**Kick-off: six-axis robot arm with milling spindle**

Integrators who trim and mill large castings and composite parts need a floor-mounted six-axis industrial robot arm that carries a double-ended milling spindle. Without the spindle, the same arm must handle heavy loads. We plan 1,500 a year.

**Performance**
- 210 kg at the tool flange, spindle included.
- 2,655 mm reach, from the vertical axis to the wrist centre.
- At least 80 deg/s at base, shoulder and elbow, and 100 deg/s at each wrist joint.
- At least 320° of turn about the floor axis, and 110° of tool tilt each way.
- With the spindle's power line fitted, a half turn must bring the second collet to the work.
- Repeatability ±0.5 mm.

**Fit**
- Site anchors: eight M20, at ±310/±230 and ±256/±280 mm from the middle.
- Tool flange: ISO 9409-1-125-6-M10.
- Bought spindle: 18 kg, four M10 at 140 by 124 mm.
- The control cabinet is separate. Its cables must unplug at the arm.
- The fixed base, without cables, must stay within 1,000 by 750 mm of floor.
- At most 1,500 kg, for the sites' hoists.

**Duty and safety**
- Two shifts, indoors, in milling dust and chips.
- If control fails, the base, shoulder and elbow joints must be stopped mechanically from full speed with the rated load at full reach. Nothing may break away. Repair afterwards is accepted.

**Cost and making**
- Aim: 30,000 euros to make, without cabinet.
- We are a machine builder with our own foundry. We can't finish gear teeth after hardening, and our deburring tumbler takes only small pieces.

---

**What 210 kg at full reach asks**

With the lower arm leaning 76° forward, the load hangs 2.58 m from the shoulder: 210 × 9.81 × 2.58 = 5.3 kN m. The links bring J2 (the shoulder) to about 10.1 kN m. J3 (the elbow) bears about 4.65 kN m. Both totals are estimates. These two joints and the runaway stops set most of the design.

**Decisions**

1. **Links that make the reach.** J2 stands 312 mm in front of J1 (the floor axis). The lower arm is 1,075 mm long, and the wrist centre lies 1,280 mm forward of J3 and 225 mm above it. Reach is 312 + 1,075 sin 76° + 1,300 = 2,655 mm.

2. **Half the shoulder's load goes to springs.** Unaided, J2 would need 10,100 / 239 = 42 N m from its motor, before losses. A counterweight 0.5 m behind J2 that gives 5.1 kN m would weigh 1,040 kg and break the mass limit. A gas spring needs its pressure watched. I use three nested coil springs in a swinging can that pull on a pin 250 mm from J2. At full lean, 20.5 kN × 0.25 m = 5.1 kN m. At most 5.6 kN m is left for the drive, at a smaller lean, so J1, J2 and J3 can share one motor type, which serves the cost aim.

3. **Wrist motors behind the elbow.** Three motors at the wrist would weigh 32 kg and add 32 × 9.81 × 1.3 = 410 N m to J3, which has 150 N m left. They sit behind the elbow and drive three concentric shafts, so no axis motor's cable crosses the wrist. The price is a train of spur and mitre gears. The inner shafts should whirl at about 4,100 rpm (estimate) and run below 3,000.

4. **Bought cycloidal reducers as joints.** Each has main bearings that carry the next link, which saves a separate bearing housing.

| Axis | Load | Motor × ratio, N m | Reducer, N m | Drive rating, N m |
|---|---|---|---|---|
| J1 | inertia only | 30 × 185.7 = 5,570 | 4,900 | 4,400 |
| J2 | 5,600 N m | 30 × 239 = 7,170 | 7,000 | 5,850 |
| J3 | 4,650 N m | 30 × 201 = 6,030 | 5,000 | 4,800 |
| J4, J5 | 210 kg at 0.65 m, less the wrist's own weight | 11 × 159 = 1,750 | 1,370 | 1,333 |
| J6 | 210 kg at 0.34 m off axis | 11 × 93 = 1,020 | 780 | 706 |

   J1 turns about 3,060 kg m². Its peak of 11,000 N m brings that to 95 deg/s in 3,060 × 1.66 / 11,000 = 0.46 s. J4's taper rollers take a tilting moment of 5.7 kN m, where about 5 is expected.

5. **Iron up to the elbow, aluminium beyond.** Base, turret, lower arm and balancer housing are ductile iron for stiffness. The elbow housing, forearm and wrist body are A356: in iron, the forearm's tube alone would gain about 15 kg. The tilting housing returns to iron, because the wrist swings close behind its thin dish. Welded boxes would need jigs, long seams and stress relief. At 1,500 a year, cored sand castings spread their patterns and give the hubs and ribs in one piece.

6. **Stopping a runaway shoulder in 3°.** At 90 deg/s with full load and reach, J2 brings about 3,630 J (estimate). Polyurethane at 15 MPa would need 242 cm³, or 98 mm of stroke at 56 mm diameter. That is 21° at the stop's 265 mm radius. There is no such room: past the front stop the springs are 12 mm from solid. Each stop is therefore a 6061-T6 buffer whose 31 mm shank is upset by up to 14 mm. The drive's peak push is 14,000 / 0.265 = 53 kN. The shank yields at 755 mm² × 240 MPa = 181 kN, so leaning on the stop leaves no set.

7. **A stop that lets J1 pass a half turn.** A fixed block would cost the arm its full circle. The turret instead tips a 56 by 38 mm steel dog from side to side. In a runaway the dog bends 23° at 10.5 kN m, which takes 10,500 × 0.40 = 4,200 J. J3 has two polyurethane buffers for 890 J each. The load alone brings 680 J, and the moving links add to that. With the forearm near level at its lower stop, weight adds up to 4,650 × 0.14 = 650 J over the buffer's 8°, which makes 1,330 J before the links' share.

8. **Cables through the floor axis.** J1's motor stands 160 mm to the side, so that a tube through the centre can lead the 41 mm harness. A half turn twists it by 250° a metre over 0.72 m. The spindle's line stays outside, in conduit on holders and a slide ring, so that it comes off with the spindle. Even with its box on the side and the socket panel at the rear, the base stays inside its floor area.

9. **Dust out, grease in.** Lip seals, O-rings and sealed joints close nine grease rooms. Each has a nipple and an outlet plug, so service can flush it without dismantling.

10. **Quiet teeth without a hard-gear machine.** The fastest spur mesh runs at 16.6 m/s. We hob with 0.02 mm left on the flanks, harden, and grind bore and face. A gear shop then hones the flanks to ISO 1328 grade 5. Mitre gears are bought.

**How the pieces are made**

- Large housings and links: sand-cast with cores, then milled and drilled in few set-ups.
- Gear ring, tool flange, pins, piston, cable tube, J2 buffers: turned.
- Spindle adapter: milled from plate.
- Shafts: quenched and tempered bar or thick tube. The largest diameter stays as drawn, and only seats are ground.
- Spur gears: 16MnCr5, hobbed and case-hardened.
- Balancer: springs coiled; rod and guide bar sawn and ground centreless.
- Stop dog: plasma-cut from plate. Gear plate: laser-cut, then ground on both faces.
- Brackets, panels, clamps, box: laser-cut, and folded where needed. The box, its lid and the rear panel are brushed, being too long for the tumbler.
- Bought: motors, reducers, mitre gears, bearings, seals, spindle, sockets, conduit holders.

**Order of assembly**

1. Turret upside down: J1 reducer, base, cable tube. Turn over and anchor.
2. J2 buffers, J1 motor, J2 reducer.
3. Close the balancer under a press and pin it in the turret's fork.
4. Lower arm, J2 motor, crank pin.
5. Elbow with J3 reducer, then its motor.
6. J4 shaft, forearm, J4 reducer, gear ring, inner shafts.
7. Wrist, built and shimmed on the bench, then motor plate and wrist motors.
8. Spindle, brackets, panels and harness. Grease and master the axes.

For service, the motors' pinions come out with their motors. A hatch in the base reaches J1's carrier screws.

**Check against the brief**

- 210 kg at 2,655 mm: not shown yet. With the load's centre on the flange face, J2 uses at most 5,600 of 5,850 N m and J3 4,650 of 4,800. These margins of 3 to 4% rest on estimated totals, so the links' masses and centres have to be worked out from the model before release. If the estimates hold, J3's last 150 N m allow 150 / (210 × 9.81) = 73 mm more; a load that stands out further must be lighter.
- Speeds: met, 90 to 95 deg/s where 80 are asked, and 120 to 190 deg/s at the wrist where 100 are. Axis motors reach at most 3,585 of 4,000 rpm. With full load far out, J2 then needs up to 5,600 × 1.57 = 8.8 kW and J3 4,650 × 1.66 = 7.7 kW, each from a 5.5 kW motor, so only short moves can run at full speed there; how long is to be tested.
- Turn about the floor axis: met by the bare arm, 360° for the 320° asked. With the conduit fitted, J1 must stay short of its ends; how far is to be tested.
- Tool tilt: met by the bare arm, 125° each way for 110°. With the conduit fitted it is to be tested.
- Half turn with the line fitted: to be tested. J6 has 360° each way bare and less with the conduit, which bends tighter than its usual radius near the ends. Its bend over the half turn has to be worked out first, and the loop to the tool holder lengthened if that is too tight.
- Repeatability: to be tested.
- Anchors, flange and spindle: met. The base has eight 24 mm holes for M20 at ±310/±230 and ±256/±280 mm, the flange six M10 on a 125 mm circle, and the spindle's adapter four M10 at 140 by 124 mm. Cabinet cables: met, they unplug at the base.
- Floor area: met, 829 by 651 mm within 1,000 by 750 mm.
- Mass: met, about 1,265 of 1,500 kg.
- Runaway stops: not met. J2's buffer is rated at 3,700 J for 3,630, a margin of 2% that weight alone uses up: what the springs leave of it adds 5,000 × 0.053 = 265 J over the 3°. A drive that still pushes adds 53,000 × 0.014 = 740 J. A hard run may dent the main bearings of J1 and J2, so both reducers are inspected when a buffer is renewed. J1's dog has no reserve worth naming, and J3's buffers fall short by 440 J or more. Before the model that follows is released, J2's buffers need a thicker shank, J1 a thicker dog, and J3 aluminium crush buffers in place of the polyurethane. These, and the castings and bearings that take the harder blow, have to be worked out with weight and a drive that still pushes, and no arm ships before each new stop has held a run at full speed, load and reach. The model has none of these changes yet: it still shows the 31 mm shanks, the thinner dog and the polyurethane buffers.
- Dust and two shifts: to be tested.
- Cost: not costed. The shared motors, sand castings, as-drawn shafts and bought mitre gears serve it.

design.py (build123d, millimetres) builds the pieces and their assembly, and ends with product, the parts list, where each made piece names the folder of its shop programs. Its other words: bodies: what moves as one, the first standing still; joins: how the copies of a body hold; joints: a tree, each at 0 in the pose drawn; stops: copies that meet at the end of a range; loops: pins that close a linkage; couples: gears, screws, belts and cables; followers: pushed along until they touch; springs: their two ends; order: each copy with the way it comes from, and how far; show: about six seconds of the product at work; stands: false if it is held, hung or bolted down; mounted: what a wall, door or bench holds; pushed: stays until it is moved on; yearly: how many are made in a year; spec: the ratings, loads, sizes and flows of such a product; drives: what moves each axis; tools: tool points with their payload; harnesses: wires and cables with their ends, holds and runs, cut to length; tolerances: datums, sizes and fits that matter, by piece. Part 1 of 5:

FILE: design.py
"""Six-axis industrial arm for 210 kg, 2655 mm reach, with a double-ended milling spindle.

Each link has its own frame: x forward, y along the shoulder axis toward its motor, z up.
"""
import itertools
import math
from functools import cache
from typing import NamedTuple

from build123d import *


# ---------------------------------------------------------------- kinds of feature
X, Y, Z = Vector(1, 0, 0), Vector(0, 1, 0), Vector(0, 0, 1)
FLIP = Rot(180, 0, 0)
CUT = Mode.SUBTRACT
STOCK = 3  # machining allowance of castings
FACING_CORNER = 9.5
LEAD = 0.8  # lead-in of seats and spigots
EDGE_BREAK = 0.3  # the chamfer on cut edges and on the mouths of open holes; most are drawn square
PLAY, EASY_PLAY = 0.04, 0.14  # a spigot is this much under its seat; the second, where it centres no gear
CLOCKING = 0.3  # room round a dowel that only clocks a large pilot
PITCH = {4: 0.7, 5: 0.8, 6: 1, 8: 1.25, 10: 1.5, 12: 1.75, 16: 2, 20: 2.5, 30: 2}
TAP_DRILL = {4: 3.3, 5: 4.2, 6: 5, 8: 6.8, 10: 8.5, 12: 10.2, 16: 14, 20: 17.5, 30: 28}
CLEAR = {4: 4.5, 5: 5.5, 6: 6.6, 8: 9, 10: 11, 12: 13.5, 16: 17.5}  # ISO 273
HEAD = {4: 7, 5: 8.5, 6: 10, 8: 13, 10: 16, 12: 18, 16: 24}  # ISO 4762
HARD_WASHER = (10.5, 20, 2)  # ISO 7089 M10, 300 HV
NUT = {4: (7, 3.2), 6: (10, 5.2), 12: (18, 6), 30: (46, 15)}  # ISO 4032; from M12 on, thin nuts


def at(x, y, z, way=Z, across=None):
    """A place whose z points along way, and whose x lies across."""
    return Plane((x, y, z), across or (Y if abs(way.X) > 0.99 else X), way).location


SIDE = at(0, 0, 0, -Y)  # outlines in x and z; its heights are -y
ALONG = at(0, 0, 0, X)  # outlines in y and z; its heights are x


def polar(radius, angle):
    return radius * math.cos(math.radians(angle)), radius * math.sin(math.radians(angle))


def ring(radius, count, first=0):
    return [polar(radius, first + 360 * k / count) for k in range(count)]


def groups(radius, middles, count, step):
    return [polar(radius, middle + step * (k - (count - 1) / 2)) for middle in middles for k in range(count)]


def corners(x, y):
    return [(x, y), (-x, y), (-x, -y), (x, -y)]


def mirrored(points):
    """An outline from its half above the x axis."""
    return [*points, *[(p[0], -p[1], *p[2:]) for p in reversed(points) if p[1]]]


class Holes(NamedTuple):
    """Like holes that run down from a face: drilled, tapped, reamed, or flat (a counterbore or spot face)."""
    place: Location
    spots: list
    d: float
    depth: float
    kind: str = "drilled"
    blind: bool = False


class Seat(NamedTuple):
    """A machined bore that runs down from a face."""
    place: Location
    d: float
    depth: float
    lead: float = LEAD


class Facing(NamedTuple):
    """A machined face: a diameter, or a length and a width; a spigot may stand in its middle."""
    place: Location
    size: object
    spigot: float = 0
    height: float = STOCK + 2


class Bolts(NamedTuple):
    """Cap screws across a joint face; z points toward the heads, which bear at grip."""
    place: Location
    spots: list
    size: int
    length: int
    grip: float

    def on(self, place=Location()):
        return self._replace(place=place)

    def tapped(self, through=0):
        return Holes(self.place, self.spots, self.size, through or math.ceil(self.length - self.grip + 2 * PITCH[self.size]), "tapped", not through)

    def clear(self):
        return Holes(self.place * Pos(Z=self.grip), self.spots, CLEAR[self.size], self.grip + 1)

    def passed(self, depth):
        return Holes(self.place, self.spots, CLEAR[self.size], depth)

    def sunk(self, depth=STOCK + 1, play=2):
        return Holes(self.place * Pos(Z=self.grip + depth), self.spots, HEAD[self.size] + play, depth, "flat")


class Dowels(NamedTuple):
    """ISO 2338 pins that stand half in each side of a joint face: pressed in below it, with room above it."""
    place: Location
    spots: list
    d: int
    length: int
    room: float = 0.03

    def on(self, place=Location()):
        return self._replace(place=place)

    def below(self):
        return Holes(self.place, self.spots, self.d, self.length / 2, "reamed", True)

    def above(self, through=0):
        return Holes(self.place * FLIP, [(x, -y) for x, y in self.spots], self.d + self.room, through or self.length / 2 + 1, "reamed" if self.room < CLOCKING else "drilled", not through)


class Reducer(NamedTuple):
    """A cycloidal unit; z = 0 is the face of its case flange, and z points toward the output."""
    flange_d: float
    flange_t: float
    spigot_d: float
    back: float
    body_d: float
    front: float
    out_d: float
    out: float
    bore: float
    ratio: int


class Motor(NamedTuple):
    """An AC servo motor; z = 0 is its flange face, and z points along the shaft."""
    square: float
    flange_t: float
    body: float
    cap: float
    pilot: float
    circle: float
    screw: int
    shaft_d: float
    shaft: float


class Gear(NamedTuple):
    """A 20 degree spur gear: the hub stands on z = 0, the teeth lie above it. A recess in its top has a diameter and a depth."""
    module: float
    teeth: int
    width: float
    bore: float
    hub_d: float
    hub: float
    recess: tuple = ()


class Strip(NamedTuple):
    """Bent sheet: the corners of one face in x and z, with the metal on their left; it is width wide in y."""
    path: list
    width: float
    t: float = 2.66
    radius: float = 3


# ---------------------------------------------------------------- axes
SHOULDER_X, SHOULDER_Z = 312, 670
LOWER_ARM, ELBOW_OFFSET, FOREARM_REACH, FLANGE_X = 1075, 225, 1280, 235
POSE = {"J1": -7, "J2": -30, "J3": -33, "J4": -12, "J5": 3, "J6": 12}
TRAVEL = {"J1": (-180, 180), "J2": (-60, 76), "J3": (-70, 156), "J4": (-360, 360), "J5": (-125, 125), "J6": (-360, 360)}  # of the bare arm; J3 counts from the lower arm, not from the horizontal
J2_OVERRUN, J3_OVERRUN = 5, 2  # degrees from a software limit to its buffer
J2_REAR_OVERRUN = 1  # with this buffer crushed, the arm still clears the balancer

BASE = Rot(Z=-90)
TURRET = BASE * Rot(Z=POSE["J1"])
SHOULDER = Pos(SHOULDER_X, 0, SHOULDER_Z)
ARM = TURRET * SHOULDER * Rot(Y=POSE["J2"])
ELBOW = ARM * Pos(Z=LOWER_ARM) * Rot(Y=-POSE["J3"])
FOREARM = ELBOW * Pos(Z=ELBOW_OFFSET)
WRIST = FOREARM * Pos(X=FOREARM_REACH) * Rot(X=POSE["J4"])
HAND = WRIST * Rot(Y=-POSE["J5"])
TOOL = HAND * Rot(X=POSE["J6"]) * at(FLANGE_X, 0, 0, X)

# ---------------------------------------------------------------- bought drives, insides
J1_UNIT = Reducer(464, 18, 390, 12, 390, 104, 330, 112, 122, 52)  # the reducers' flanges and inputs are to the robot maker's drawing, as are the wrist motors' hollow shafts
J2_UNIT = Reducer(420, 21, 360, 75, 340, 23, 300, 65, 58, 239)
J3_UNIT = Reducer(330, 25, 280, 50, 272, 29, 236, 75, 58, 201)
J4_UNIT = Reducer(236, 16, 190, 34, 200, 52, 170, 58, 54, 81)  # it carries the whole wrist, and reaches back into the forearm to spread its roller bearings
J5_UNIT = Reducer(236, 16, 190, 8, 202, 52, 170, 58, 54, 81)
J6_UNIT = Reducer(214, 10, 170, 9, 182, 50, 152, 54, 34, 31)
MAIN_MOTOR = Motor(176, 18, 200, 42, 114.3, 200, 12, 35, 70)
WRIST_MOTOR = Motor(130, 12, 140, 38, 110, 145, 8, 25, 36)
MOTOR_PILOT, SHAFT_SHOULDER, SHAFT_PLAY = 6, 2.5, 0.01  # a motor's shaft is ground to h6, up to a shoulder that is level with the pilot
KEYWAY = {15: (5, 2.3), 25: (5, 2.3), 30: (5, 1.2), 35: (10, 3.3), 50: (5, 1.2)}  # width and hub depth for DIN 6885 keys
KEY_W, KEY_DEPTH, KEY_LENGTH = 5, 3, 12
LOW_KEY_H, LOW_KEY_DEPTH = 3, 1.9  # tubes take the low key of DIN 6885-3, to spare their walls
TIGHT = {15: 0.012, 17: 0.012, 25: 0.016, 30: 0.016, 50: 0.016}  # the seats on shafts are ground to m5
SHRINK = {15: 0.015, 25: 0.018, 30: 0.018, 50: 0.02}  # the bores of pressed gears are ground to N6: the fit carries the torque, and the key backs it up
J4_SPLINE, J6_SPLINE = (1.25, 40), (0.8, 18)  # module and teeth; they slide as the aluminium arm grows

# ---------------------------------------------------------------- gears and shafts
J1_PINION, CENTRE_GEAR = Gear(2.5, 28, 27, 35, 54, 38), Gear(2.5, 100, 25, 110, 0, 0)
WRIST_PINION, J4_WHEEL, J5_WHEEL = Gear(2, 50, 14, 25, 44, 32, (35, 14)), Gear(2, 98, 14, 50, 58, 11), Gear(2, 98, 14, 30, 38, 8)
J1_PINION_WASHER, WRIST_PINION_WASHER = (14, 44, 4), (11, 34, 3)  # DIN 440: a pinion slides onto its motor's key by hand, and an end screw clamps it to the shoulder
TUBE_GEAR, ROD_GEAR = Gear(1.5, 32, 14, 30, 38, 5), Gear(1.5, 32, 14, 15, 26, 5)
J6_PINION, J6_WHEEL = Gear(1.5, 36, 12, 15, 26, 3), Gear(1.5, 108, 12, 25, 0, 0)
MITRE_MODULE = 2.5
SMALL_MITRE, LARGE_MITRE, LAY_MITRE = (20, 9, 35, 4), (32, 12, 52, 4), (32, 12, 70, 6)  # teeth, face width, apex to back, hub
BEARINGS = {6002: (15, 32, 9), 6202: (15, 35, 11), 6302: (15, 42, 13), 6703: (17, 23, 4), 6006: (30, 55, 13), 6906: (30, 47, 9), 6010: (50, 80, 16)}
END_FLOAT, MITRE_SHIM = 0.1, 1  # shims are chosen for this float, and for the contact of the mitres' teeth
THRUST_BEARING, SHIMS, PINION_THRUST, PINION_SHIMS = (17.1, 30, 5.75), 1.15, (15.1, 28, 4), 0.9
CIRCLIP = (28.6, 1.6, 1.5)  # DIN 471 for a 30 shaft: groove diameter, groove width, thickness
BORE_CIRCLIP = (83.5, 2.65, 2.5)  # DIN 472 for an 80 bore, likewise
CORD, GROOVE_W, GROOVE_DEPTH = 2, 2.65, 1.5  # O-rings, squeezed by a quarter
OUTPUT_SEALS = {"J1": 194, "J2": 154, "J3": 94, "J4": 154, "J5": 94, "J6": 94}  # the circle that is sealed on each reducer's output face
J1_CENTRES, J1_MOTOR_ANGLE = 160, 105
WRIST_CENTRES, WRIST_MOTOR_SPREAD = 148, 27
LAY_Y, HAND_SHAFT_Y, J5_INPUT_BORE = -48, 108, 18.5

# ---------------------------------------------------------------- base
FOOT_X, FOOT_Y, FOOT_T, ANCHORS, ANCHOR_D = 342, 312, 35, [(310, 230), (256, 280)], 24
BASE_PLAN = [(300, 187, 14), (215, 196, 50), (150, 250, 60), (-150, 250, 60), (-215, 203, 50), (-300, 203, 10)]
BASE_ROOM = [(322, 148, 10), (278, 170, 10), (205, 179, 30), (143, 232, 40), (-143, 232, 40), (-208, 186, 30), (-437, 186, 12)]
BASE_SKIRT, BASE_TOP, BASE_REAR, BASE_RING_D, BASE_RING_TOP, BASE_WEB = 10, 162, -455, 472, 243, 135
J1_Z, DECK_Z, DECK_D = 277, 388, 624
J1_FACE = J1_Z - J1_UNIT.out
BOX_Y, BOX_X, BOX_Z, BOX_SIZE = -252, 42, 104, (356, 78, 128)
BRUSHED_EDGE = 0.2  # what the deburring brush takes off the box and its lid
REAR_PANEL, REAR_HALF = (400, 176, 4.76), 222
# On the anchored robot, J1 brings each case screw over a notch in the ring, and a wrench reaches the carrier screws through a hatch
NOTCH_ANGLE, HATCH, HATCH_COVER, HATCH_AT = 140, (200, 76), (236, 104, 2.66), at(0, 252, 80, Y)
TUBE_D, TUBE_BORE, TUBE_FLANGE = 90, 76.2, 124
CABLE_TUBE = [(TUBE_BORE / 2, -8), (TUBE_FLANGE / 2, -8), (TUBE_FLANGE / 2, 0), (TUBE_D / 2, 0), (TUBE_D / 2, 257), (TUBE_BORE / 2, 257)]
TUBE_SEAL, TUBE_SEAL_Z, LINER_BORE = 81, 12, 66
# J1's stop: the turret tips a dog over in its well, and so passes a half turn each way. The peak torque stresses the dog to 210 MPa. A run into it
# at full speed, load and reach brings 4200 J: it bends by 23 degrees over the well's lip at 10.5 kN m, its nose stays on the striker, and it is then renewed
STRIKER_ANGLE, DOG_SWING, DOG_HALF, DOG_T, DOG_WELL, DOG_LIP, DOG_PIN = 5, 20, 28, 38.1, 40.5, 125, (20, 70)
DOG = [(x * side, *rest) for side in (1, -1) for x, *rest in [(DOG_HALF, -DOG_HALF, 27), (DOG_HALF, 208, 20), (51, 231, 11), (51, 248, 11)][::side]]
DOG_AT, J1_STRIKER = Rot(Z=STRIKER_ANGLE) * at(-304, 0, 60, -X, -Y), Rot(Z=STRIKER_ANGLE) * at(316, 0, 283.5, X)
DOG_FACE = DOG_AT * Pos(Z=DOG_PIN[1] / 2)

# ---------------------------------------------------------------- turret and balancer
DRUM_D, J2_Y, DRUM_END, J2_MOTOR_Y = 456, -55, 135, 56
TRUNNION_X, BALANCER_Y, CAN_HALF, EAR_IN, EAR_WEB, EAR_OUT, CRANK = -505, -110, 162, 164.5, 166, 190, 250
TRUNNION_BUSH = (40, 44, 26, 53, 2)  # bore, outside, length, flange and its thickness
NEAR_EAR = BALANCER_Y - EAR_OUT
POCKET_ANGLES = [a for a in range(-165, 195, 15) if not -60 <= a <= -30 and not 90 <= a <= 120]
CAN_D, CAN_REAR, CAN_FLOOR, CAN_FRONT, CAN_MOUTH, CAN_PLATE_T = 304, -120, -100, 405, 250, 24
ROD_BUSH = (50, 55, 40)
ROD_D, ROD_BORE, ROD_LENGTH, ROD_END, ROD_END_GRIP, BALL_W = 50, 25.4, 556, 110, 45, 37
GUIDE_D, GUIDE_SPIGOT, GUIDE_FLOAT, GUIDE_LENGTH = 20, 16, 0.4, 310  # the bar finds the piston's line before its screw is tightened
# Outside, wire, active coils, free length. 9 to 20.5 kN together; 720 MPa at most, in a range of 380 to 420 over the whole stroke.
OUTER_SPRING, MIDDLE_SPRING, INNER_SPRING = NEST = (236, 20, 7.5, 690), (186, 17, 9.5, 640), (142, 13, 13, 660)
SPRING_STEP, SPRING_PILOTS, SPRING_CUPS = 8, [outside - 2 * wire - 2 for outside, wire, *_ in NEST], [outside + 4 for outside, *_ in NEST]  # each sits on a step of the piston and in a cup of the plate
ROD_SEAT, PISTON_STEM, PISTON_BORE, ROD_FLATS, SET_SCREW = len(NEST) * SPRING_STEP, 44, 20.5, 46, (6, 8)
PISTON = [(11.5, -17), (119, -17), (119, 0), *[(d / 2, (n + rise) * SPRING_STEP) for n, d in enumerate(SPRING_PILOTS) for rise in (0, 1)],
          (15, ROD_SEAT), (15, ROD_SEAT + PISTON_STEM), (PISTON_BORE / 2, ROD_SEAT + PISTON_STEM), (PISTON_BORE / 2, -2), (11.5, -2)]
PIN_CAP_D, PIN_CAP_T, PIN_SEAT = 94, 10, 44
LUG_IN = BALANCER_Y - BALL_W / 2
# Diameter, height, stud. At a mean 15 MPa those of J3 and J5 take 890 J in 8 degrees and 330 J in 5, where the rated load at full speed brings 680 and 190.
# After a hard run into any stop, the axis is overhauled
BUFFER, ELBOW_BUFFER, WRIST_BUFFER = (48, 70, 10), (56, 48, 10), (50, 25, 10)
# J2's are crush buffers of aluminium, rated 3700 J. Each stands in a well, where a hard run upsets its shank; it is then renewed
BUFFER_HEAD, BUFFER_SHANK, BUFFER_STROKE, BUFFER_RADIUS = 16, 31, 14, 265
BUFFER_WELL, BUFFER_MOUTH, STUD_RELIEF = 42, BUFFER[0] + 6, (7.7, 4)  # cored, with room for the swollen shank and for the head; the relief is to DIN 76
CRUSH_BUFFER = [(0, -1.5 * BUFFER[2]), (BUFFER[2] / 2, -1.5 * BUFFER[2]), (BUFFER[2] / 2, 0), (BUFFER_SHANK / 2, 0),
                (BUFFER_SHANK / 2, BUFFER[1] - BUFFER_HEAD), (BUFFER[0] / 2, BUFFER[1] - BUFFER_HEAD), (BUFFER[0] / 2, BUFFER[1]), (0, BUFFER[1])]

# ---------------------------------------------------------------- lower arm
HUB_D, HUB_OUT, HUB_IN, HUB_FLOOR, HUB_RIBS = 372, -226, -80, -150, (65, 185, 305)
TOP_D, TOP_OUT, TOP_IN, TOP_FLOOR, TOP_RIBS = 296, -334, -232, -305, (102, 222, 342)
ARM_WALL, ARM_CORNER, HUB_RIB_T = 13, 20, 20
STRIKER_WALL = 30  # the wall round the drum leads a blow on the striker to the hub
ARM_ROWS = [  # along the arm, half depth, outer face, inner face
    (40, 180, -222, -60), (150, 163, -224, -35), (260, 143, -243, -28), (370, 128, -268, -31), (480, 120, -287, -44),
    (590, 117, -299, -79), (700, 117, -309, -126), (810, 123, -320, -156), (930, 133, -328, -165), (1060, 145, -331, -170)]
STRIKER_FRONT, STRIKER_REAR, STRIKER_Y = 41, 27, (-128, 36)  # degrees from the arm's line
ARM_CLAMPS = [at(0, -278, 335, -Y), at(5, -334, 865, -Y)]
CLAMP_PLATE, CLAMP_PLATE_T, CLAMP_PLATES_AT = (-58, 58, -26, 80), 2.66, [ARM_CLAMPS[0], ARM_CLAMPS[1] * Rot(Z=180)]
ELBOW_STRIKE = (134, -182, -174)  # the middle of the pad that meets a J3 buffer, from J3
ARM_COVER, ARM_COVER_AT = (164, 216, 2.66), at(0, -318, 572, -Y)
BAR_SIZE, BAR_AT = (300, 34, 9.53), [at(-30, -322, 436, -Y), at(-30, -340, 945, -Y)]

# ---------------------------------------------------------------- elbow and forearm
J3_Y, ELBOW_FLANGE_D, ELBOW_FRONT, ELBOW_REAR, ELBOW_NEAR, ELBOW_FAR, ELBOW_TOP, ELBOW_WALL = -200, 372, 245, -141, -148, 112, 356, 16
J3_MOTOR_Y, GEAR_FLOOR, J4_BEARING_X, BARREL_SIDE = -125, -102, -94, -80
MOTOR_PADS = {"J4": 16, "J5": 34, "J6": 54}  # heights on the motor plate
MOTOR_SPOTS = {"J4": polar(WRIST_CENTRES, 90 + WRIST_MOTOR_SPREAD), "J5": polar(WRIST_CENTRES, 90 - WRIST_MOTOR_SPREAD), "J6": (0, 0)}
ROOT_D, ROOT_T, ROOT_SPIGOT, J4_X, NOSE_D = 286, 28, 150, 812, 240
INPUT_SEAL, BULKHEAD_X = (68, 85, 10), J4_X - J4_UNIT.back - 18  # it shuts the J4 reducer's grease room
USER_PANEL, USER_PANEL_AT = (208, 136, 4.76), at(ELBOW_FRONT, 6, -4, X)
USER_SOCKETS, AIR_FITTINGS = [(-42, 26), (42, 26), (-42, -30)], [(28, -28), (64, -28)]
ELBOW_BRACKET, ELBOW_BRACKET_AT = Strip([(-80, 0), (0, 0), (0, 126)], 130, 3.42, 6.5), at(150, BARREL_SIDE, 296, -Y)
MOTOR_GUARD, MOTOR_GUARD_AT = Strip([(-170, 46), (-45, 46), (-45, 0), (25, 0)], 72, 4.76, 9), at(-25, BARREL_SIDE, 256, -Y)

# ---------------------------------------------------------------- wrist
RING_D, RING_X, RING_LENGTH, RING_FLOOR, RING_ROOM = 212, J4_X + J4_UNIT.out - FOREARM_REACH, 55, 18, 168
NECK_SPIGOT, NECK_ROOM, TUBE_SEAT = 14, 156, BEARINGS[6006][1]
WRIST_X = RING_X + RING_LENGTH
GEAR_RING = [(24, 0), (J4_UNIT.out_d / 2, 0), (J4_UNIT.out_d / 2, -4), (RING_D / 2, -4), (RING_D / 2, RING_LENGTH),
             (RING_ROOM / 2, RING_LENGTH), (RING_ROOM / 2, RING_FLOOR), (TUBE_SEAT / 2, RING_FLOOR), (TUBE_SEAT / 2, 5), (24, 5)]
NECK_ROWS = [  # along the forearm, near side, far side, half height, corner
    (-340, -85, 82, 83, 80), (-292, -87, 72, 77, 73), (-244, -93, 50, 64, 54), (-196, -104, 24, 54, 36), (-148, -114, 2, 53, 24), (-100, -116, -6, 56, 20)]
NECK_CORE = [  # likewise; the walls thicken toward the side window, which opens the tube
    (-324, -74, 68, 70, 67), (-292, -76, 61, 66, 62), (-244, -82, 39, 53, 43), (-196, -89, 11, 42, 26), (-148, -90, -12, 39, 20), (-100, -88, -18, 39, 20)]
J5_Y, WRIST_DRUM_D, COVER_Y, COVER_T = 4, 252, -119, 7
SIDE_PLAN = [(124, 30, 30), (112, 62, 22), (-10, 69, 300), (-140, 60, 26), (-146, 20, 40)]
SIDE_WINDOW = [(107, 20, 20), (92, 44, 16), (-10, 51, 200), (-124, 41, 38)]
HAND_Y, HAND_BACK, HAND_FRONT, HAND_LID_Y, HAND_D = J5_Y + J5_UNIT.out, 130, 157, 138, 216
HAND_STRIKE, J5_OVERRUN, J5_SQUEEZE = (128, 61, 102), 0.5, 5  # the middle of the pad that meets a J5 buffer; degrees to the buffer, and into it
HAND_LID, HAND_LID_AT = (100, 92, 4.76), at(0, HAND_LID_Y, 0, Y)
GEAR_PLATE_T, GEAR_COVER = 6, [(150, 72, 24), (24, 104)]
J6_X = HAND_FRONT + GEAR_PLATE_T
FLANGE_D, FLANGE_CIRCLE, FLANGE_PILOT, FLANGE_T = 160, 125, 80, FLANGE_X - J6_X - J6_UNIT.out  # ISO 9409-1-125-6-M10
TOOL_FLANGE = [(0, -FLANGE_T - 3), (30 - PLAY / 2, -FLANGE_T - 3), (30 - PLAY / 2, -FLANGE_T), (FLANGE_D / 2, -FLANGE_T), (FLANGE_D / 2, 0), (0, 0)]
ADAPTER = (170, 150, 26)
SPINDLE_W, SPINDLE_H, SPINDLE_AXIS, SPINDLE_ENDS, SPINDLE_FOOT = 100, 124, 66, (-122, 140), 20

# ---------------------------------------------------------------- cable holders
BUNDLE_D, BASE_BUNDLE_D, HOSE_D, HOLDER_H, SADDLE_SPAN = 34, 41, 28.5, 32, 96


def saddle(d):
    return Strip([(-58, 0), (-d / 2, 0), (-d / 2, d), (d / 2, d), (d / 2, 0), (58, 0)], 52)


# ---------------------------------------------------------------- where the units sit, each in its link's frame
J1_AT = at(0, 0, J1_Z, -Z)
J2_AT = at(SHOULDER_X, J2_Y, SHOULDER_Z, -Y)
J3_AT = at(0, J3_Y, 0, -Y)
J4_AT = at(J4_X, 0, 0, X)
J5_AT = at(0, J5_Y, 0, Y)
J6_AT = at(J6_X, 0, 0, X)
J1_MOTOR_AT = at(*polar(J1_CENTRES, J1_MOTOR_ANGLE), DECK_Z, -Z, Y)
J2_MOTOR_AT = at(SHOULDER_X, J2_MOTOR_Y, SHOULDER_Z, -Y, -X)
J3_MOTOR_AT = at(0, J3_MOTOR_Y, 0, -Y)
PLATE_AT = at(ELBOW_REAR, 0, ELBOW_OFFSET, -X)
WRIST_MOTOR_AT = {axis: at(*MOTOR_SPOTS[axis], MOTOR_PADS[axis], -Z, across) for axis, across in (("J4", Y), ("J5", X), ("J6", X))}
RING_AT = at(RING_X, 0, 0, X)
COVER_AT = at(0, COVER_Y, 0, -Y)
REAR_PANEL_AT = at(BASE_REAR, 0, 108, -X)
BOX_AT = at(BOX_X, BOX_Y, BOX_Z, -Y)
EARS_AT = [at(TRUNNION_X, BALANCER_Y + side * EAR_OUT, SHOULDER_Z, Y * side) for side in (-1, 1)]
CRANK_AT = at(-CRANK, HUB_OUT, 0, -Y)
GUARD_AT, CABLE_GUARD = at(-52, NEAR_EAR, 470, -Y), [(-18, -56, 6), (112, -56, 6), (150, -18, 6), (150, 58, 6), (-18, 58, 6)]
CLAMP_CARRIER, CLAMP_CARRIER_AT = Strip([(-28, 0), (39, 0), (39, 37)], 116, 4.76, 9), Pos(-235, 110, 78)  # it takes the harness in through the rear opening
BASE_CLAMP_AT, CARRIER_FACE = CLAMP_CARRIER_AT * at(0, 0, 0, -Z, Y), at(CLAMP_CARRIER.path[1][0], 0, 27, -X)
BOX_HOLDER_AT = Pos(-97, -25) * Rot(Z=60)
TOOL_BRACKET, TOOL_BRACKET_AT = Strip([(-31, 0), (17, 0), (17, 26), (69, 26)], 56, 3.42, 6.5), at(-32, ADAPTER[1] / 2, -2, Y)
TOOL_HOLDER_AT = at(52, 0, TOOL_BRACKET.path[-1][1] + TOOL_BRACKET.t, Z, Y)
DECK_CLAMP_AT = at(55, -225, DECK_Z, Z, Vector(*polar(1, 53)))
SWING_BRACKET = [(-58, -26, 6), (138, -26, 7), (159, -5, 7), (112, 54, 9), (70, 26, 20), (-58, 26, 6)]  # on the rear buffer's post; it holds the harness high on J1's axis
SWING_BRACKET_T, SWING_CLAMP_AT = 6.35, at(0, 39, 850, -Y)
SWING_BRACKET_AT = SWING_CLAMP_AT * Pos(Z=-SWING_BRACKET_T)
BAR_HOLDER = Pos(-122, 0, BAR_SIZE[2]) * Rot(Z=32)
WRIST_BRACKET, WRIST_BRACKET_AT = Strip([(-24, 0), (22, 0), (22, 35), (80, 35)], 92, 3.42, 6.5), at(-386, -102, 0, -Y)
EAR_HOLDER_AT, ELBOW_HOLDER_AT, FOREARM_HOLDER_AT = at(-112, NEAR_EAR, 440, -Y), at(190, 0, ELBOW_TOP + 16, Z, Y), at(595, 0, 92, Z, Y)
SLIDE_RING, SLIDE_RING_AT = (42, 66, 40), at(56, 0, WRIST_BRACKET.path[-1][1] + WRIST_BRACKET.t, Z, Y)  # bore, outside, width
POWER_SOCKET, MAIN_SOCKET, REAR_SOCKET, REAR_FITTINGS, FUSE_SPOT, BATTERY_SPOT = (104, -30), (112, 30), (8, 30), [(-30, -30), (8, -30)], (-49, 30), (-112, 0)
TURRET_TIES = [SHOULDER * Rot(Y=angle) * at(-DRUM_D / 2 - 1, y, 0, -X) for angle, y in ((-10, 40), (25, 95))]
ELBOW_TIES = [at(-92, 0, ELBOW_TOP + 2, Z, Y), at(-20, ELBOW_FAR, 290, Y, Vector(1, 0, 1))]
SPINDLE_SOCKET = at(92, 136, 20, -Z)
SOCKET_6B, SOCKET_16B, SOCKET_24B, SOCKET_W, SOCKET_H = (80, 48), (113, 82), (140, 108), 43, 27  # bulkhead housings of EN 175301-801: length of flange and of cut-out
CUTOUT_W, BATTERY_CASE, FUSE_DEPTH = 35, (78, 78, 72), 34


def strike(frame, point, way, buffer):
    """The foot of a buffer whose top touches a face at point."""
    return frame * at(*(Vector(point) + way * buffer[1]), -way, Y)


J2_BUFFERS = [strike(SHOULDER * Rot(Y=TRAVEL["J2"][1] + J2_OVERRUN + STRIKER_FRONT), (0, -10, BUFFER_RADIUS), X, BUFFER),
              strike(SHOULDER * Rot(Y=TRAVEL["J2"][0] - J2_REAR_OVERRUN + STRIKER_REAR), (0, 9, BUFFER_RADIUS), -X, BUFFER)]
# The front buffer's head sinks into the nose, whose face lies square to the striker at the end of the stroke; the rear one's comes down on its post
WELL_DEPTHS = [BUFFER[1] - BUFFER_STROKE, BUFFER[1] - BUFFER_HEAD - BUFFER_STROKE]
BUFFER_FACES = [J2_BUFFERS[0] * Pos(Z=WELL_DEPTHS[0]) * Rot(X=math.degrees(BUFFER_STROKE / BUFFER_RADIUS)), J2_BUFFERS[1] * Pos(Z=WELL_DEPTHS[1])]
J3_BUFFERS = [strike(Rot(Y=limit - side * J3_OVERRUN), (side * ELBOW_STRIKE[0], *ELBOW_STRIKE[1:]), X * side, ELBOW_BUFFER) for limit, side in zip(TRAVEL["J3"], (1, -1))]
J5_BUFFERS = [strike(Rot(Y=-limit - side * J5_OVERRUN), (*HAND_STRIKE[:2], side * HAND_STRIKE[2]), Z * side, WRIST_BUFFER) for limit, side in zip(TRAVEL["J5"], (-1, 1))]


def rim(angle, radius, z):
    """A place on a round face that looks outward."""
    return Rot(Z=angle) * at(radius, 0, z, X)


# Each grease room is flushed from a nipple to a plug, through its reducer: J2 is fed from the output side, by the lower arm's hub, and the
# others at their discs. The plugs of the two mitre rooms lie in line with a shaft: the bar of the press goes through their holes
CASE_INLETS = {"J1": rim(273, J1_UNIT.body_d / 2, 25), "J3": rim(105, J3_UNIT.flange_d / 2, 6), "J4": rim(30, J4_UNIT.flange_d / 2, 8),
               "J5": rim(140, J5_UNIT.body_d / 2, 25), "J6": rim(17, J6_UNIT.body_d / 2, 25)}
INLETS = {"J1": J1_AT * CASE_INLETS["J1"], "J2": at(0, HUB_FLOOR, 0, -Y) * Pos(*polar(64, HUB_RIBS[0] + 60)), "J3": J3_AT * CASE_INLETS["J3"],
          "gear case": PLATE_AT * Pos(-38, -82, 14), "J4": J4_AT * CASE_INLETS["J4"], "gear ring": rim(80, RING_D / 2, 32), "J5": J5_AT * CASE_INLETS["J5"],
          "hand": HAND_LID_AT * Pos(20, 0, HAND_LID[2]), "J6": J6_AT * CASE_INLETS["J6"]}
OUTLETS = {"J1": at(-70, -85, DECK_Z - 3), "J2": J2_MOTOR_AT * FLIP * Pos(Y=110), "J3": Rot(Y=225) * at(0, J3_Y + 26, ELBOW_FLANGE_D / 2 + 0.5),
           "gear case": PLATE_AT * Pos(-85, 40, 14), "J4": J4_AT * rim(0, NOSE_D / 2 - 2, -J4_UNIT.back - 10), "gear ring": rim(0, RING_D / 2 - 1, 28), "J5": at(122, LAY_Y, 0, X),
           "hand": at(-52, HAND_SHAFT_Y, 0, -X), "J6": J6_AT * Pos(X=130)}
# Zero marks: a dimple in the link stands by a line on the reducer's case when the axis is at 0, which tells the motor's turn
ZERO_ANGLES = {"J1": 253, "J2": 0, "J3": 0, "J4": 60, "J5": 240, "J6": 160}
ZERO_MARKS = {axis: Holes(place * rim(ZERO_ANGLES[axis], radius, z), [(0, 0)], 4, 3, "drilled", True) for axis, place, radius, z in (
    ("J1", J1_AT, BASE_RING_D / 2, 42), ("J2", SIDE, HUB_D / 2 - 1, 90), ("J3", Pos(Z=LOWER_ARM) * SIDE, TOP_D / 2 - 1, 242),
    ("J4", Location(), RING_D / 2, 2), ("J5", J5_AT, 102, 60), ("J6", ALONG, HAND_D / 2, 152))}

# ---------------------------------------------------------------- screwed joints
J1_CASE = Bolts(J1_AT, ring(216, 18, 3), 12, 40, 18)
J1_CARRIER = Bolts(at(0, 0, J1_FACE, -Z), ring(138, 18, 10), 16, 50, 30)
J2_CASE = Bolts(J2_AT, ring(197, 24, 7.5), 12, 30, 10)
HUB_GROUPS, TOP_GROUPS = [a + 60 for a in HUB_RIBS], [a + 60 for a in TOP_RIBS]
HUB_AT, TOP_AT = at(0, J2_Y - J2_UNIT.out, 0, -Y), at(0, J3_Y - J3_UNIT.out, LOWER_ARM, -Y)
J2_OUTER, J2_INNER = Bolts(HUB_AT, groups(130, HUB_GROUPS, 7, 10), 12, 50, 30), Bolts(HUB_AT, groups(98, HUB_GROUPS, 2, 19), 16, 50, 30)
J3_CASE = Bolts(J3_AT, ring(154, 24, 7.5), 10, 35, 14)
J3_OUTER, J3_INNER = Bolts(TOP_AT, groups(102, TOP_GROUPS, 5, 14), 12, 50, 30), Bolts(TOP_AT, groups(75, TOP_GROUPS, 2, 26), 16, 50, 30)
MAIN_MOTOR_BOLTS = Bolts(FLIP, ring(MAIN_MOTOR.circle / 2, 4, 45), 12, 35, MAIN_MOTOR.flange_t)
WRIST_MOTOR_BOLTS = Bolts(FLIP, ring(WRIST_MOTOR.circle / 2, 4, 45), 8, 25, WRIST_MOTOR.flange_t)
J1_PINION_TOP, WRIST_PINION_TOP = MOTOR_PILOT + J1_PINION.hub + J1_PINION.width, MOTOR_PILOT + WRIST_PINION.hub + WRIST_PINION.width - WRIST_PINION.recess[1]
SPLINE_FLOOR = 5  # of the socket in a wrist motor's shaft
PINION_BOLTS = {MAIN_MOTOR: Bolts(Pos(Z=MAIN_MOTOR.shaft), [(0, 0)], 12, 25, J1_PINION_TOP + J1_PINION_WASHER[2] - MAIN_MOTOR.shaft),
                WRIST_MOTOR: Bolts(Pos(Z=SPLINE_FLOOR), [(0, 0)], 10, 50, WRIST_PINION_TOP + WRIST_PINION_WASHER[2] - SPLINE_FLOOR)}
CENTRE_GEAR_Z = 318
CENTRE_GEAR_BOLTS = Bolts(Location(), ring(66, 6), 8, 35, CENTRE_GEAR.width)
TUBE_BOLTS = Bolts(at(0, 0, BASE_WEB, -Z), ring(54, 4, 45), 6, 20, 8)
PIN_BOLTS = Bolts(Location(), ring(35, 4, 45), 8, 20, 5)
CAN_BOLTS = Bolts(Pos(Z=CAN_FRONT), ring(137, 8, 22.5), 12, 45, CAN_PLATE_T)
GUIDE_BOLT = Bolts(FLIP, [(0, 0)], 8, 16, 2)
PLATE_BOLTS = Bolts(PLATE_AT, [*groups(113, [-90], 5, 45), (124, 50), (-124, 50), (112, 209), (0, 209), (-112, 209)], 8, 30, 14)
ROOT_BOLTS = Bolts(at(ELBOW_FRONT, 0, 0, X), ring(120, 12, 15), 12, 50, ROOT_T)
# At 18 kN on an M8, 29 kN on an M10 and a friction of 0.12, each of the next four rings grips 4000 N m or more, against a peak of 3000
J4_CASE = Bolts(Location(), ring(109, 12, 15), 10, 35, J4_UNIT.flange_t)
J5_CASE = Bolts(Location(), ring(109, 18, 10), 8, 30, J5_UNIT.flange_t)
J4_CARRIER = Bolts(Location(), groups(72, (87, 273), 8, 18), 10, 35, RING_FLOOR + HARD_WASHER[2])  # their washers press the aluminium with 130 MPa
J5_CARRIER = Bolts(Location(), [*groups(72, (90, 270), 6, 15), *groups(72, [180], 4, 15)], 10, 30, 18)
NECK_BOLTS = Bolts(at(WRIST_X, 0, 0, X), ring(97, 18, 10), 8, 35, 20)
COVER_BOLTS = Bolts(COVER_AT, mirrored([(102, 51), (-10, 60), (-124, 51)]), 6, 16, 3)
HAND_LID_BOLTS = Bolts(HAND_LID_AT, corners(42, 38), 6, 16, HAND_LID[2])
J6_CASE = Bolts(at(HAND_FRONT, 0, 0, X), groups(99, (80, 280), 9, 14), 8, 30, GEAR_PLATE_T + J6_UNIT.flange_t)  # they grip 3800 N m; those by the pinion take the pull of the housing's arm
GEAR_PLATE_BOLTS = Bolts(J6_CASE.place, mirrored([(134, 60)]), 6, 12, GEAR_PLATE_T)
FLANGE_BOLTS = Bolts(Pos(Z=-FLANGE_T), ring(FLANGE_CIRCLE / 2, 12, 15), 8, 20, 9)
ADAPTER_BOLTS = Bolts(Location(), ring(FLANGE_CIRCLE / 2, 6, 30), 10, 30, 15)
SPINDLE_BOLTS = Bolts(Pos(Z=ADAPTER[2]), corners(70, 62), 10, 35, SPINDLE_FOOT)
SADDLE_BOLTS = Bolts(Location(), [(SADDLE_SPAN / 2, 0), (-SADDLE_SPAN / 2, 0)], 6, 12, 2.66)
TIE_BOLT = Bolts(Location(), [(0, 0)], 5, 10, 3)
HOLDER_BOLTS = Bolts(Location(), [(22, 0), (-22, 0)], 6, 55, 46)
SLIDE_RING_BOLTS = Bolts(SLIDE_RING_AT, [(38, 0), (-38, 0)], 6, 16, 6)
ARM_COVER_BOLTS = Bolts(ARM_COVER_AT, corners(70, 94), 6, 12, ARM_COVER[2])
CLAMP_PLATE_BOLTS = SADDLE_BOLTS._replace(spots=[(x, 62) for x, y in SADDLE_BOLTS.spots], grip=CLAMP_PLATE_T)
CARRIER_BOLTS = Bolts(CLAMP_CARRIER_AT * CARRIER_FACE, [(34, 0), (-34, 0)], 6, 16, CLAMP_CARRIER.t)
SWING_BRACKET_BOLTS = Bolts(SWING_CLAMP_AT * FLIP, [(111, -34), (144, 6)], 8, 20, SWING_BRACKET_T)
TOOL_BRACKET_BOLTS = Bolts(TOOL_BRACKET_AT, [(-6, -15), (-22, -15)], 6, 16, TOOL_BRACKET.t)
BAR_BOLTS = Bolts(Location(), [(132, 0), (-72, 0)], 10, 25, BAR_SIZE[2])
GUARD_BOLTS = Bolts(GUARD_AT, [(0, 18), (0, -38)], 8, 16, 4.76)
USER_PANEL_BOLTS = Bolts(USER_PANEL_AT, corners(93, 57), 6, 12, USER_PANEL[2])
ELBOW_BRACKET_BOLTS = Bolts(ELBOW_BRACKET_AT, [(-62, 30), (-62, -20)], 8, 16, ELBOW_BRACKET.t)
MOTOR_GUARD_BOLTS = Bolts(MOTOR_GUARD_AT, [(5, 22), (5, -22)], 8, 16, MOTOR_GUARD.t)
WRIST_BRACKET_BOLTS = Bolts(WRIST_BRACKET_AT, [(-6, 14), (-6, -14)], 6, 12, WRIST_BRACKET.t)
REAR_PANEL_BOLTS = Bolts(REAR_PANEL_AT, [*corners(188, 76), (0, 76), (0, -76)], 6, 12, REAR_PANEL[2])
HATCH_BOLTS = Bolts(HATCH_AT, corners(109, 43), 6, 12, HATCH_COVER[2])
BOX_BOLTS = Bolts(BOX_AT, mirrored([(95, 24), (-62, 24)]), 8, 16, 2.66)
BOX_LID_BOLTS = Bolts(BOX_AT * Pos(Z=BOX_SIZE[1]), [(150, 32), (150, -32)], 6, 12, 2.66)
SOCKET_BOLTS = {size: Bolts(Location(), corners(size[0] / 2 - 5, 16), 4, 8, 4) for size in (SOCKET_6B, SOCKET_16B, SOCKET_24B)}
KEEPER_BOLT = GUIDE_BOLT.on(DOG_FACE * Pos(Y=18))  # its washer keeps the dog's pin in
LUG_T, LOCK_WASHER = 1, (6.4, 11, 0.7)  # under each earth lug a serrated washer bites into bare metal
EARTH_BOLT = Bolts(DOG_FACE * Pos(X=-40, Y=60), [(0, 0)], 6, 10, LOCK_WASHER[2] + LUG_T)
BOX_EARTH_BOLT = Bolts(BOX_AT, [(30, -10)], 6, 12, BOX_BOLTS.grip + EARTH_BOLT.grip)
EARTH_FACES = [BASE * EARTH_BOLT.place, BASE * BOX_AT * Pos(*BOX_EARTH_BOLT.spots[0], BOX_BOLTS.grip)]
BATTERY_BOLTS = Bolts(Pos(*BATTERY_SPOT, REAR_PANEL[2]), corners(45, 45), 4, 8, 4)

J1_DOWEL = Dowels(J1_CARRIER.place, [(138, 0)], 10, 24, CLOCKING)
J2_DOWEL = Dowels(HUB_AT, [polar(130, HUB_RIBS[0])], 10, 24, CLOCKING)
J3_DOWEL = Dowels(TOP_AT, [polar(100, TOP_RIBS[0])], 10, 24, CLOCKING)
ROOT_DOWEL = Dowels(ROOT_BOLTS.place, [(0, 120)], 10, 24, CLOCKING)
PLATE_DOWELS = Dowels(PLATE_AT, [polar(113, -22), (-60, 209)], 6, 16)
CARRIER_DOWEL = Dowels(Location(), [(72, 0)], 6, 16, CLOCKING)
NECK_DOWEL = Dowels(NECK_BOLTS.place, [(97, 0)], 6, 24)
J6_CASE_DOWELS = Dowels(J6_CASE.place, ring(99, 2, -31), 8, 20)  # they place the gear plate, whose bore centres the case
COVER_DOWELS = Dowels(COVER_AT, [(50, 57), (-70, -56)], 6, 12)
TOOL_DOWEL = Dowels(Location(), [(FLANGE_CIRCLE / 2, 0)], 10, 20)


# ---------------------------------------------------------------- features
def outline(points):
    """A face through corners (x, y) or (x, y, fillet radius)."""
    with BuildSketch(mode=Mode.PRIVATE) as sketch:
        turn = sum(a[0] * b[1] - b[0] * a[1] for a, b in zip(points, [*points[1:], points[0]]))
        Polygon(*[p[:2] for p in (points if turn > 0 else points[::-1])], align=None)
        for x, y, radius in (p for p in points if len(p) == 3):
            fillet(sketch.vertices().sort_by_distance((x, y, 0))[0], radius)
    return sketch.face()


def oblong(x0, x1, y0, y1, radius=0):
    return [(x, y, radius) if radius else (x, y) for x, y in ((x0, y0), (x1, y0), (x1, y1), (x0, y1))]


def centred(length, width, radius=0):
    return oblong(-length / 2, length / 2, -width / 2, width / 2, radius)


def broken(points, size=LEAD):
    """A turned profile with a chamfer on every outside corner."""
    spots = [Vector(*p) for p in points]
    turn = sum(a.cross(b).Z for a, b in zip(spots, [*spots[1:], spots[0]]))
    result = []
    for a, b, c in zip([spots[-1], *spots], spots, [*spots[1:], spots[0]]):
        outside = b.X > 0 and (b - a).cross(c - b).Z * turn > 0
        result += [b + (a - b).normalized() * size, b + (c - b).normalized() * size] if outside else [b]
    return [(p.X, p.Y) for p in result]


def pad(points, place, start, end, edge=0, taper=0, mode=Mode.ADD):
    """Extrudes an outline along the z of a place, or of several; edge rounds both rims, or each by its own radius."""
    with BuildPart(mode=Mode.PRIVATE) as feature:
        extrude(outline(points), end - start, taper=taper)
        for rim, radius in zip((0, -1), edge if isinstance(edge, tuple) else (edge, edge)):
            if radius:
                fillet(feature.edges().group_by(Axis.Z)[rim], radius)
    add([one * Pos(Z=start) * feature.solid() for one in (place if isinstance(place, list) else [place])], mode=mode)


def turned(points, place=Location(), mode=Mode.ADD, arc=360):
    """Revolves a profile of (radius, z) about the z of place."""
    revolve(place * Plane.XZ.location * outline(points), Axis.Z.located(place), arc, mode=mode)


def boss(place, d, start, end, spots=((0, 0),), mode=Mode.ADD):
    with Locations(*[place * Pos(x, y, (start + end) / 2) for x, y in spots]):
        Cylinder(d / 2, end - start, mode=mode)

def cutters(cut):
    """The solids that a machined feature takes away."""
    with BuildPart(mode=Mode.PRIVATE) as tool:
        if isinstance(cut, Facing) and isinstance(cut.size, tuple):
            pad(centred(*cut.size, FACING_CORNER), Location(), 0, cut.height)
        elif isinstance(cut, Facing):
            turned(oblong(cut.spigot / 2, cut.size / 2, 0, cut.height))
        elif isinstance(cut, Seat) and cut.lead:
            turned([(0, 0), (0, -cut.depth), (cut.d / 2, -cut.depth), (cut.d / 2, -cut.lead), (cut.d / 2 + cut.lead, 0)])
        elif isinstance(cut, Holes) and cut.blind:
            core, deep = pilot_hole(cut)
            turned([(0, 0), (0, -deep - 0.3 * core), (core / 2, -deep), (core / 2, -cut.depth), (cut.d / 2, -cut.depth), (cut.d / 2, 0)])
        else:
            boss(Location(), cut.d, -cut.depth, 0)
    return [cut.place * Pos(x, y) * tool.solid() for x, y in getattr(cut, "spots", [(0, 0)])]


def pilot_hole(holes):
    """Diameter and depth of the drill ahead of a tap or reamer."""
    if holes.kind in ("drilled", "flat"):
        return holes.d, holes.depth
    if holes.kind == "tapped":
        return TAP_DRILL[holes.d], holes.depth + 2 * PITCH[holes.d] * holes.blind
    under, deeper = (0.17, 1.5) if holes.d < 13 else (0.5, 0.5)
    return round(holes.d - under, 1), holes.depth + deeper * holes.blind


def port(place, size, wall):
    """A spot-faced, tapped grease port through a wall."""
    face = Holes(place * Pos(Z=STOCK), [(0, 0)], size + 9, STOCK, "flat")
    if wall < 1.5 * size:
        return [face, Holes(place, [(0, 0)], size, wall, "tapped")]
    return [face, Holes(place, [(0, 0)], TAP_DRILL[size], wall), Holes(place, [(0, 0)], size, 10, "tapped", True)]


def machine(cuts, place=Location()):
    """Faces, then seats, then holes."""
    for kind in (Facing, Seat, Holes):
        if tools := [place * tool for cut in cuts if isinstance(cut, kind) for tool in cutters(cut)]:
            add(tools, mode=CUT)


def flat_part(points, t, cuts, windows=()):
    with BuildPart() as plate:
        pad(points, Location(), 0, t)
        for spot, size in windows:
            pad(centred(*size, 3), Pos(*spot), 0, t, mode=CUT)
        machine(cuts)
    return plate.part


def bent_part(strip, cuts):
    path = [Vector(*p) for p in strip.path]
    ways = [(b - a).normalized() for a, b in zip(path, path[1:])]
    near, far = [], []
    for point, before, after in zip(path, [ways[0], *ways], [*ways, ways[-1]]):
        turn = before.cross(after).Z
        other = point + Z.cross(before + after) * (strip.t / (1 + before.dot(after)))
        radii = [[strip.radius + strip.t], [strip.radius]][::1 if turn > 0 else -1] if abs(turn) > 0.01 else [[], []]
        near.append((point.X, point.Y, *radii[0]))
        far.append((other.X, other.Y, *radii[1]))
    with BuildPart() as sheet:
        extrude(Plane.XZ.location * outline(near + far[::-1]), strip.width / 2, both=True)
        machine(cuts)
    return sheet.part


def brushed(sheet, t):
    """Breaks both edges of the cut round a sheet piece that is too long for the tumbler."""
    with BuildPart() as part:
        add(sheet)
        rims = part.faces().filter_by(lambda face: 2 * face.area < t * face.outer_wire().length)
        chamfer([edge for skin in part.faces() - rims for edge in skin.outer_wire().edges() if edge in rims.edges()], BRUSHED_EDGE)
    return part.part


def turned_part(profile, cuts=()):
    with BuildPart() as part:
        turned(broken(profile))
        machine(cuts)
    return part.part


# ---------------------------------------------------------------- base
ANCHOR_SPOTS = [spot for anchor in ANCHORS for spot in corners(*anchor)]
BASE_TOOLING = Holes(Pos(Z=BASE_TOP), [(262, 150), (262, -150), (-205, 178), (-205, -178)], 9, 20)  # hold-down holes
LIFTING_HOLES = [Holes(Pos(Z=z), mirrored([spot]), 20, 32, "tapped", True) for z, spot in ((BASE_TOP, (274, 95)), (207, (-380, 170)))]  # for eyebolts DIN 580 M20
BASE_OPEN_HOLES = [Holes(at(-428, REAR_HALF * side, 108, Y * side), [(0, 32), (0, -32)], 12, 16, "tapped", True) for side in (1, -1)]
ANCHOR_FACES = Holes(Pos(Z=FOOT_T), ANCHOR_SPOTS, 42, STOCK, "flat")
ANCHOR_HOLES = Holes(Pos(Z=FOOT_T - STOCK), ANCHOR_SPOTS, ANCHOR_D, FOOT_T - STOCK + 1)
BASE_CUTS = [
    BASE_TOOLING, *LIFTING_HOLES, ZERO_MARKS["J1"],
    *[Facing(at(x, y, 0, -Z), (200, 170)) for x, y in corners(255, 238)],
    Facing(at(0, 0, BASE_WEB, -Z), 330),
    Seat(Pos(Z=J1_FACE + 6), J1_UNIT.out_d, 6), Seat(at(0, 0, BASE_WEB, -Z), TUBE_D + 0.1, 34),
    ANCHOR_FACES, ANCHOR_HOLES,
    Holes(DOG_FACE, [(0, 0)], DOG_PIN[0] - 0.03, DOG_PIN[1] + 1, "reamed", True), KEEPER_BOLT.tapped(15), EARTH_BOLT.tapped(),
    J1_CARRIER.clear(), J1_DOWEL.above(), TUBE_BOLTS.tapped(), CARRIER_BOLTS.tapped(), REAR_PANEL_BOLTS.tapped(), HATCH_BOLTS.tapped(),
    BOX_BOLTS.tapped(26), BOX_EARTH_BOLT.tapped(), HOLDER_BOLTS.on(BOX_AT * BOX_HOLDER_AT).tapped(), *BASE_OPEN_HOLES]


@cache
def base_casting():
    with BuildPart() as base:
        pad(mirrored(BASE_PLAN), Location(), BASE_SKIRT, BASE_TOP, edge=6)
        pad(oblong(200, FOOT_X - 1, -168, 168, 14), Location(), BASE_SKIRT + 1, 146, edge=5)
        pad(oblong(280, FOOT_X - 2, -80, 80, 8), Location(), 130, BASE_TOP - 2, edge=(0, 4))
        pad([(BASE_REAR + 2, BASE_SKIRT + 1), (-262, BASE_SKIRT + 1), (-262, 150), (-292, 207, 12), (BASE_REAR + 2, 207, 8)], SIDE, -205, 205, edge=6)
        pad(oblong(BASE_REAR + 3, -402, -REAR_HALF, REAR_HALF, 8), Location(), BASE_SKIRT + 2, 205, edge=4)
        for x, y in corners(1, 1):
            foot = [(204, FOOT_Y, 24), (FOOT_X, FOOT_Y, 46), (FOOT_X, 158, 4), (160, 158, 4), (160, 240, 10)]
            pad([(x * u, y * v, radius) for u, v, radius in foot], Location(), -STOCK, FOOT_T, edge=(0, 4))
        with Locations(*[(x, y, FOOT_T) for x, y in ANCHOR_SPOTS]):  # each spot face runs out in a cast dish, and leaves no square edge
            Cone(ANCHOR_FACES.d / 2 - 1, ANCHOR_FACES.d / 2 + 1, 1.4, align=(Align.CENTER, Align.CENTER, Align.MAX), mode=CUT)
        pad(mirrored(BASE_ROOM), Location(), -20, 130, mode=CUT)
        pad(mirrored([(280, 168, 10), *BASE_ROOM[2:]]), Location(), 100, BASE_TOP - 16, edge=5, mode=CUT)
        pad(oblong(-437, -302, -186, 186, 12), Location(), 100, 191, mode=CUT)
        pad(oblong(260, 321, -62, 62, 10), Location(), 100, BASE_TOP - 18, mode=CUT)
        turned([(42, BASE_WEB - STOCK), (160, BASE_WEB - STOCK), (166, 139), (215, 139), (226, 150), (249, 150), (249, 168, 6), (238, 186, 20), (236, 207), (233, 210), (BASE_RING_D / 2, 213),
                (BASE_RING_D / 2, BASE_RING_TOP, 3), (202, BASE_RING_TOP, 3), (200, J1_FACE + 6, 3), (162, J1_FACE + 6), (162, J1_FACE + STOCK), (42, J1_FACE + STOCK)])
        boss(Location(), TUBE_D - 2 * STOCK + 1, 100, J1_Z, mode=CUT)
        for angle, reach in ((25, 340), (62, 272), (118, 272), (270, 238), (335, 340)):  # ribs
            pad([(172, 142), (172, 132), (reach - 12, 30), (reach, 30), (reach, 142)], Rot(Z=angle) * at(0, 0, 0, -Y), -7, 7)
        pad(oblong(-46, 46, -42, 12, 6), CARRIER_BOLTS.place, -22, 0)
        for holes in LIFTING_HOLES:
            boss(holes.place, 44, -50, -8, holes.spots)
        (root, _, _), (lip, height, _) = ((Rot(Z=-DOG_SWING) * Pos(DOG_HALF, y)).position for y in (12, DOG_LIP))
        well = [(root, -40), (root, height - (lip - root) / math.tan(math.radians(DOG_SWING))), (lip, height)]
        for half, start, end, mode in (([(46, -28, 10), (lip + 26, height - 2)], -49, DOG_PIN[1] / 2, Mode.ADD), ([(lip + 12, height - 20), (lip + 66, height + 28)], -16, DOG_PIN[1] / 2, Mode.ADD),
                                       (well, -DOG_WELL / 2, DOG_WELL / 2, CUT), ([(lip, height), (lip + 50, height + 44)], -50, DOG_WELL / 2, CUT)):
            pad([(x * side, *rest) for side in (1, -1) for x, *rest in half[::side]], DOG_AT, start, end, mode=mode)  # the dog's well, which flares above its lip
        pad(oblong(-32, 32, J1_FACE + 7, J1_Z, 8), Rot(Z=NOTCH_ANGLE) * ALONG, 190, 260, mode=CUT)
        pad(centred(HATCH_COVER[0] + 4, HATCH_COVER[1] + 4, 8), HATCH_AT, -12, 0)
        pad(centred(*HATCH, 20), HATCH_AT, -30, 10, mode=CUT)
        pad(centred(REAR_PANEL[0] + 6, REAR_PANEL[1] + 4, 8), REAR_PANEL_AT, -20, 0)
        pad(centred(348, 126, 14), REAR_PANEL_AT, -30, 10, mode=CUT)
        pad(oblong(-126, 113, -58, 50, 10), BOX_AT, -12, 0)
        pad(oblong(-40, 40, BASE_SKIRT + 2, 96, 6), at(FOOT_X, 0, 0, X), -56, -8)
        pad(oblong(-26, 26, -20, 82, 12), at(FOOT_X, 0, 0, X), -42, 10, mode=CUT)  # the pry notch
    return base.part


def make_base():
    with BuildPart() as base:
        add(base_casting())
        machine(BASE_CUTS)
    return base.part


DOG_CUTS = [Holes(Pos(Z=DOG_T), [(0, 0)], DOG_PIN[0] + 0.5, DOG_T + 1)]


def make_stop_dog():
    return flat_part(DOG, DOG_T, DOG_CUTS)


# ---------------------------------------------------------------- turret
TURRET_TOOLING = [Holes(Pos(Z=DECK_Z), [(-350, -200), (-350, -20), (90, 285)], 9, 40),  # hold-down holes
                  Holes(at(0, DRUM_END - 8, 0, Y), [(140, -418), (262, -416)], 9, 22), Holes(at(0, 39, 0, Y), [(89, -770)], 9, 61),
                  *[Holes(ear, [(x, side * 150) for x in (207, 263)], 9, 30) for side, ear in zip((-1, 1), EARS_AT)]]
EAR_FACES = [Facing(ear * Pos(Z=EAR_IN - EAR_OUT) * FLIP, 72) for ear in EARS_AT]  # the flanges of the trunnion bushes run on them
TURRET_OPEN_HOLES = [Holes(J2_AT, ring(219, 24), 8, 10, "tapped", True), Holes(J1_STRIKER, [(0, 6)], 8, 12, "tapped", True),
                     Holes(at(0, NEAR_EAR, 0, -Y), [(-388, 428), (-388, 386), (-268, 394), (-246, 394), (-203, 476), (-203, 454)], 8, 12, "tapped", True)]
TURRET_CUTS = [
    *TURRET_TOOLING, *EAR_FACES,
    Facing(J1_AT, 476), Seat(J1_AT, J1_UNIT.spigot_d, 15),
    Seat(Pos(Z=DECK_Z), 110, 12), Facing(J1_MOTOR_AT * FLIP, (190, 190)), Seat(J1_MOTOR_AT * FLIP, MAIN_MOTOR.pilot, 8),
    Facing(DECK_CLAMP_AT, (130, 64)),
    Facing(J2_AT, DRUM_D + 6), Seat(J2_AT, J2_UNIT.spigot_d, 30), Facing(J2_MOTOR_AT * FLIP, 262), Seat(J2_MOTOR_AT * FLIP, MAIN_MOTOR.pilot, 8),
    *[Facing(ear, 108) for ear in EARS_AT], *[Seat(ear, PIN_SEAT, EAR_OUT - EAR_IN + STOCK + 1) for ear in EARS_AT],
    Facing(at(-88, NEAR_EAR, 466, -Y), (128, 136)),
    J1_CASE.tapped(), J2_CASE.tapped(), MAIN_MOTOR_BOLTS.on(J1_MOTOR_AT * FLIP).tapped(), MAIN_MOTOR_BOLTS.on(J2_MOTOR_AT * FLIP).tapped(),
    *[PIN_BOLTS.on(ear).tapped(28) for ear in EARS_AT], SADDLE_BOLTS.on(DECK_CLAMP_AT).tapped(), GUARD_BOLTS.tapped(26), HOLDER_BOLTS.on(EAR_HOLDER_AT).tapped(),
    *[Holes(place, [(0, 0)], BUFFER[2], 20, "tapped", True) for place in J2_BUFFERS],
    *port(OUTLETS["J1"], 12, 24), *port(OUTLETS["J2"], 12, 33),
    *[TIE_BOLT.on(place).tapped() for place in TURRET_TIES], SWING_BRACKET_BOLTS.tapped(), *TURRET_OPEN_HOLES]
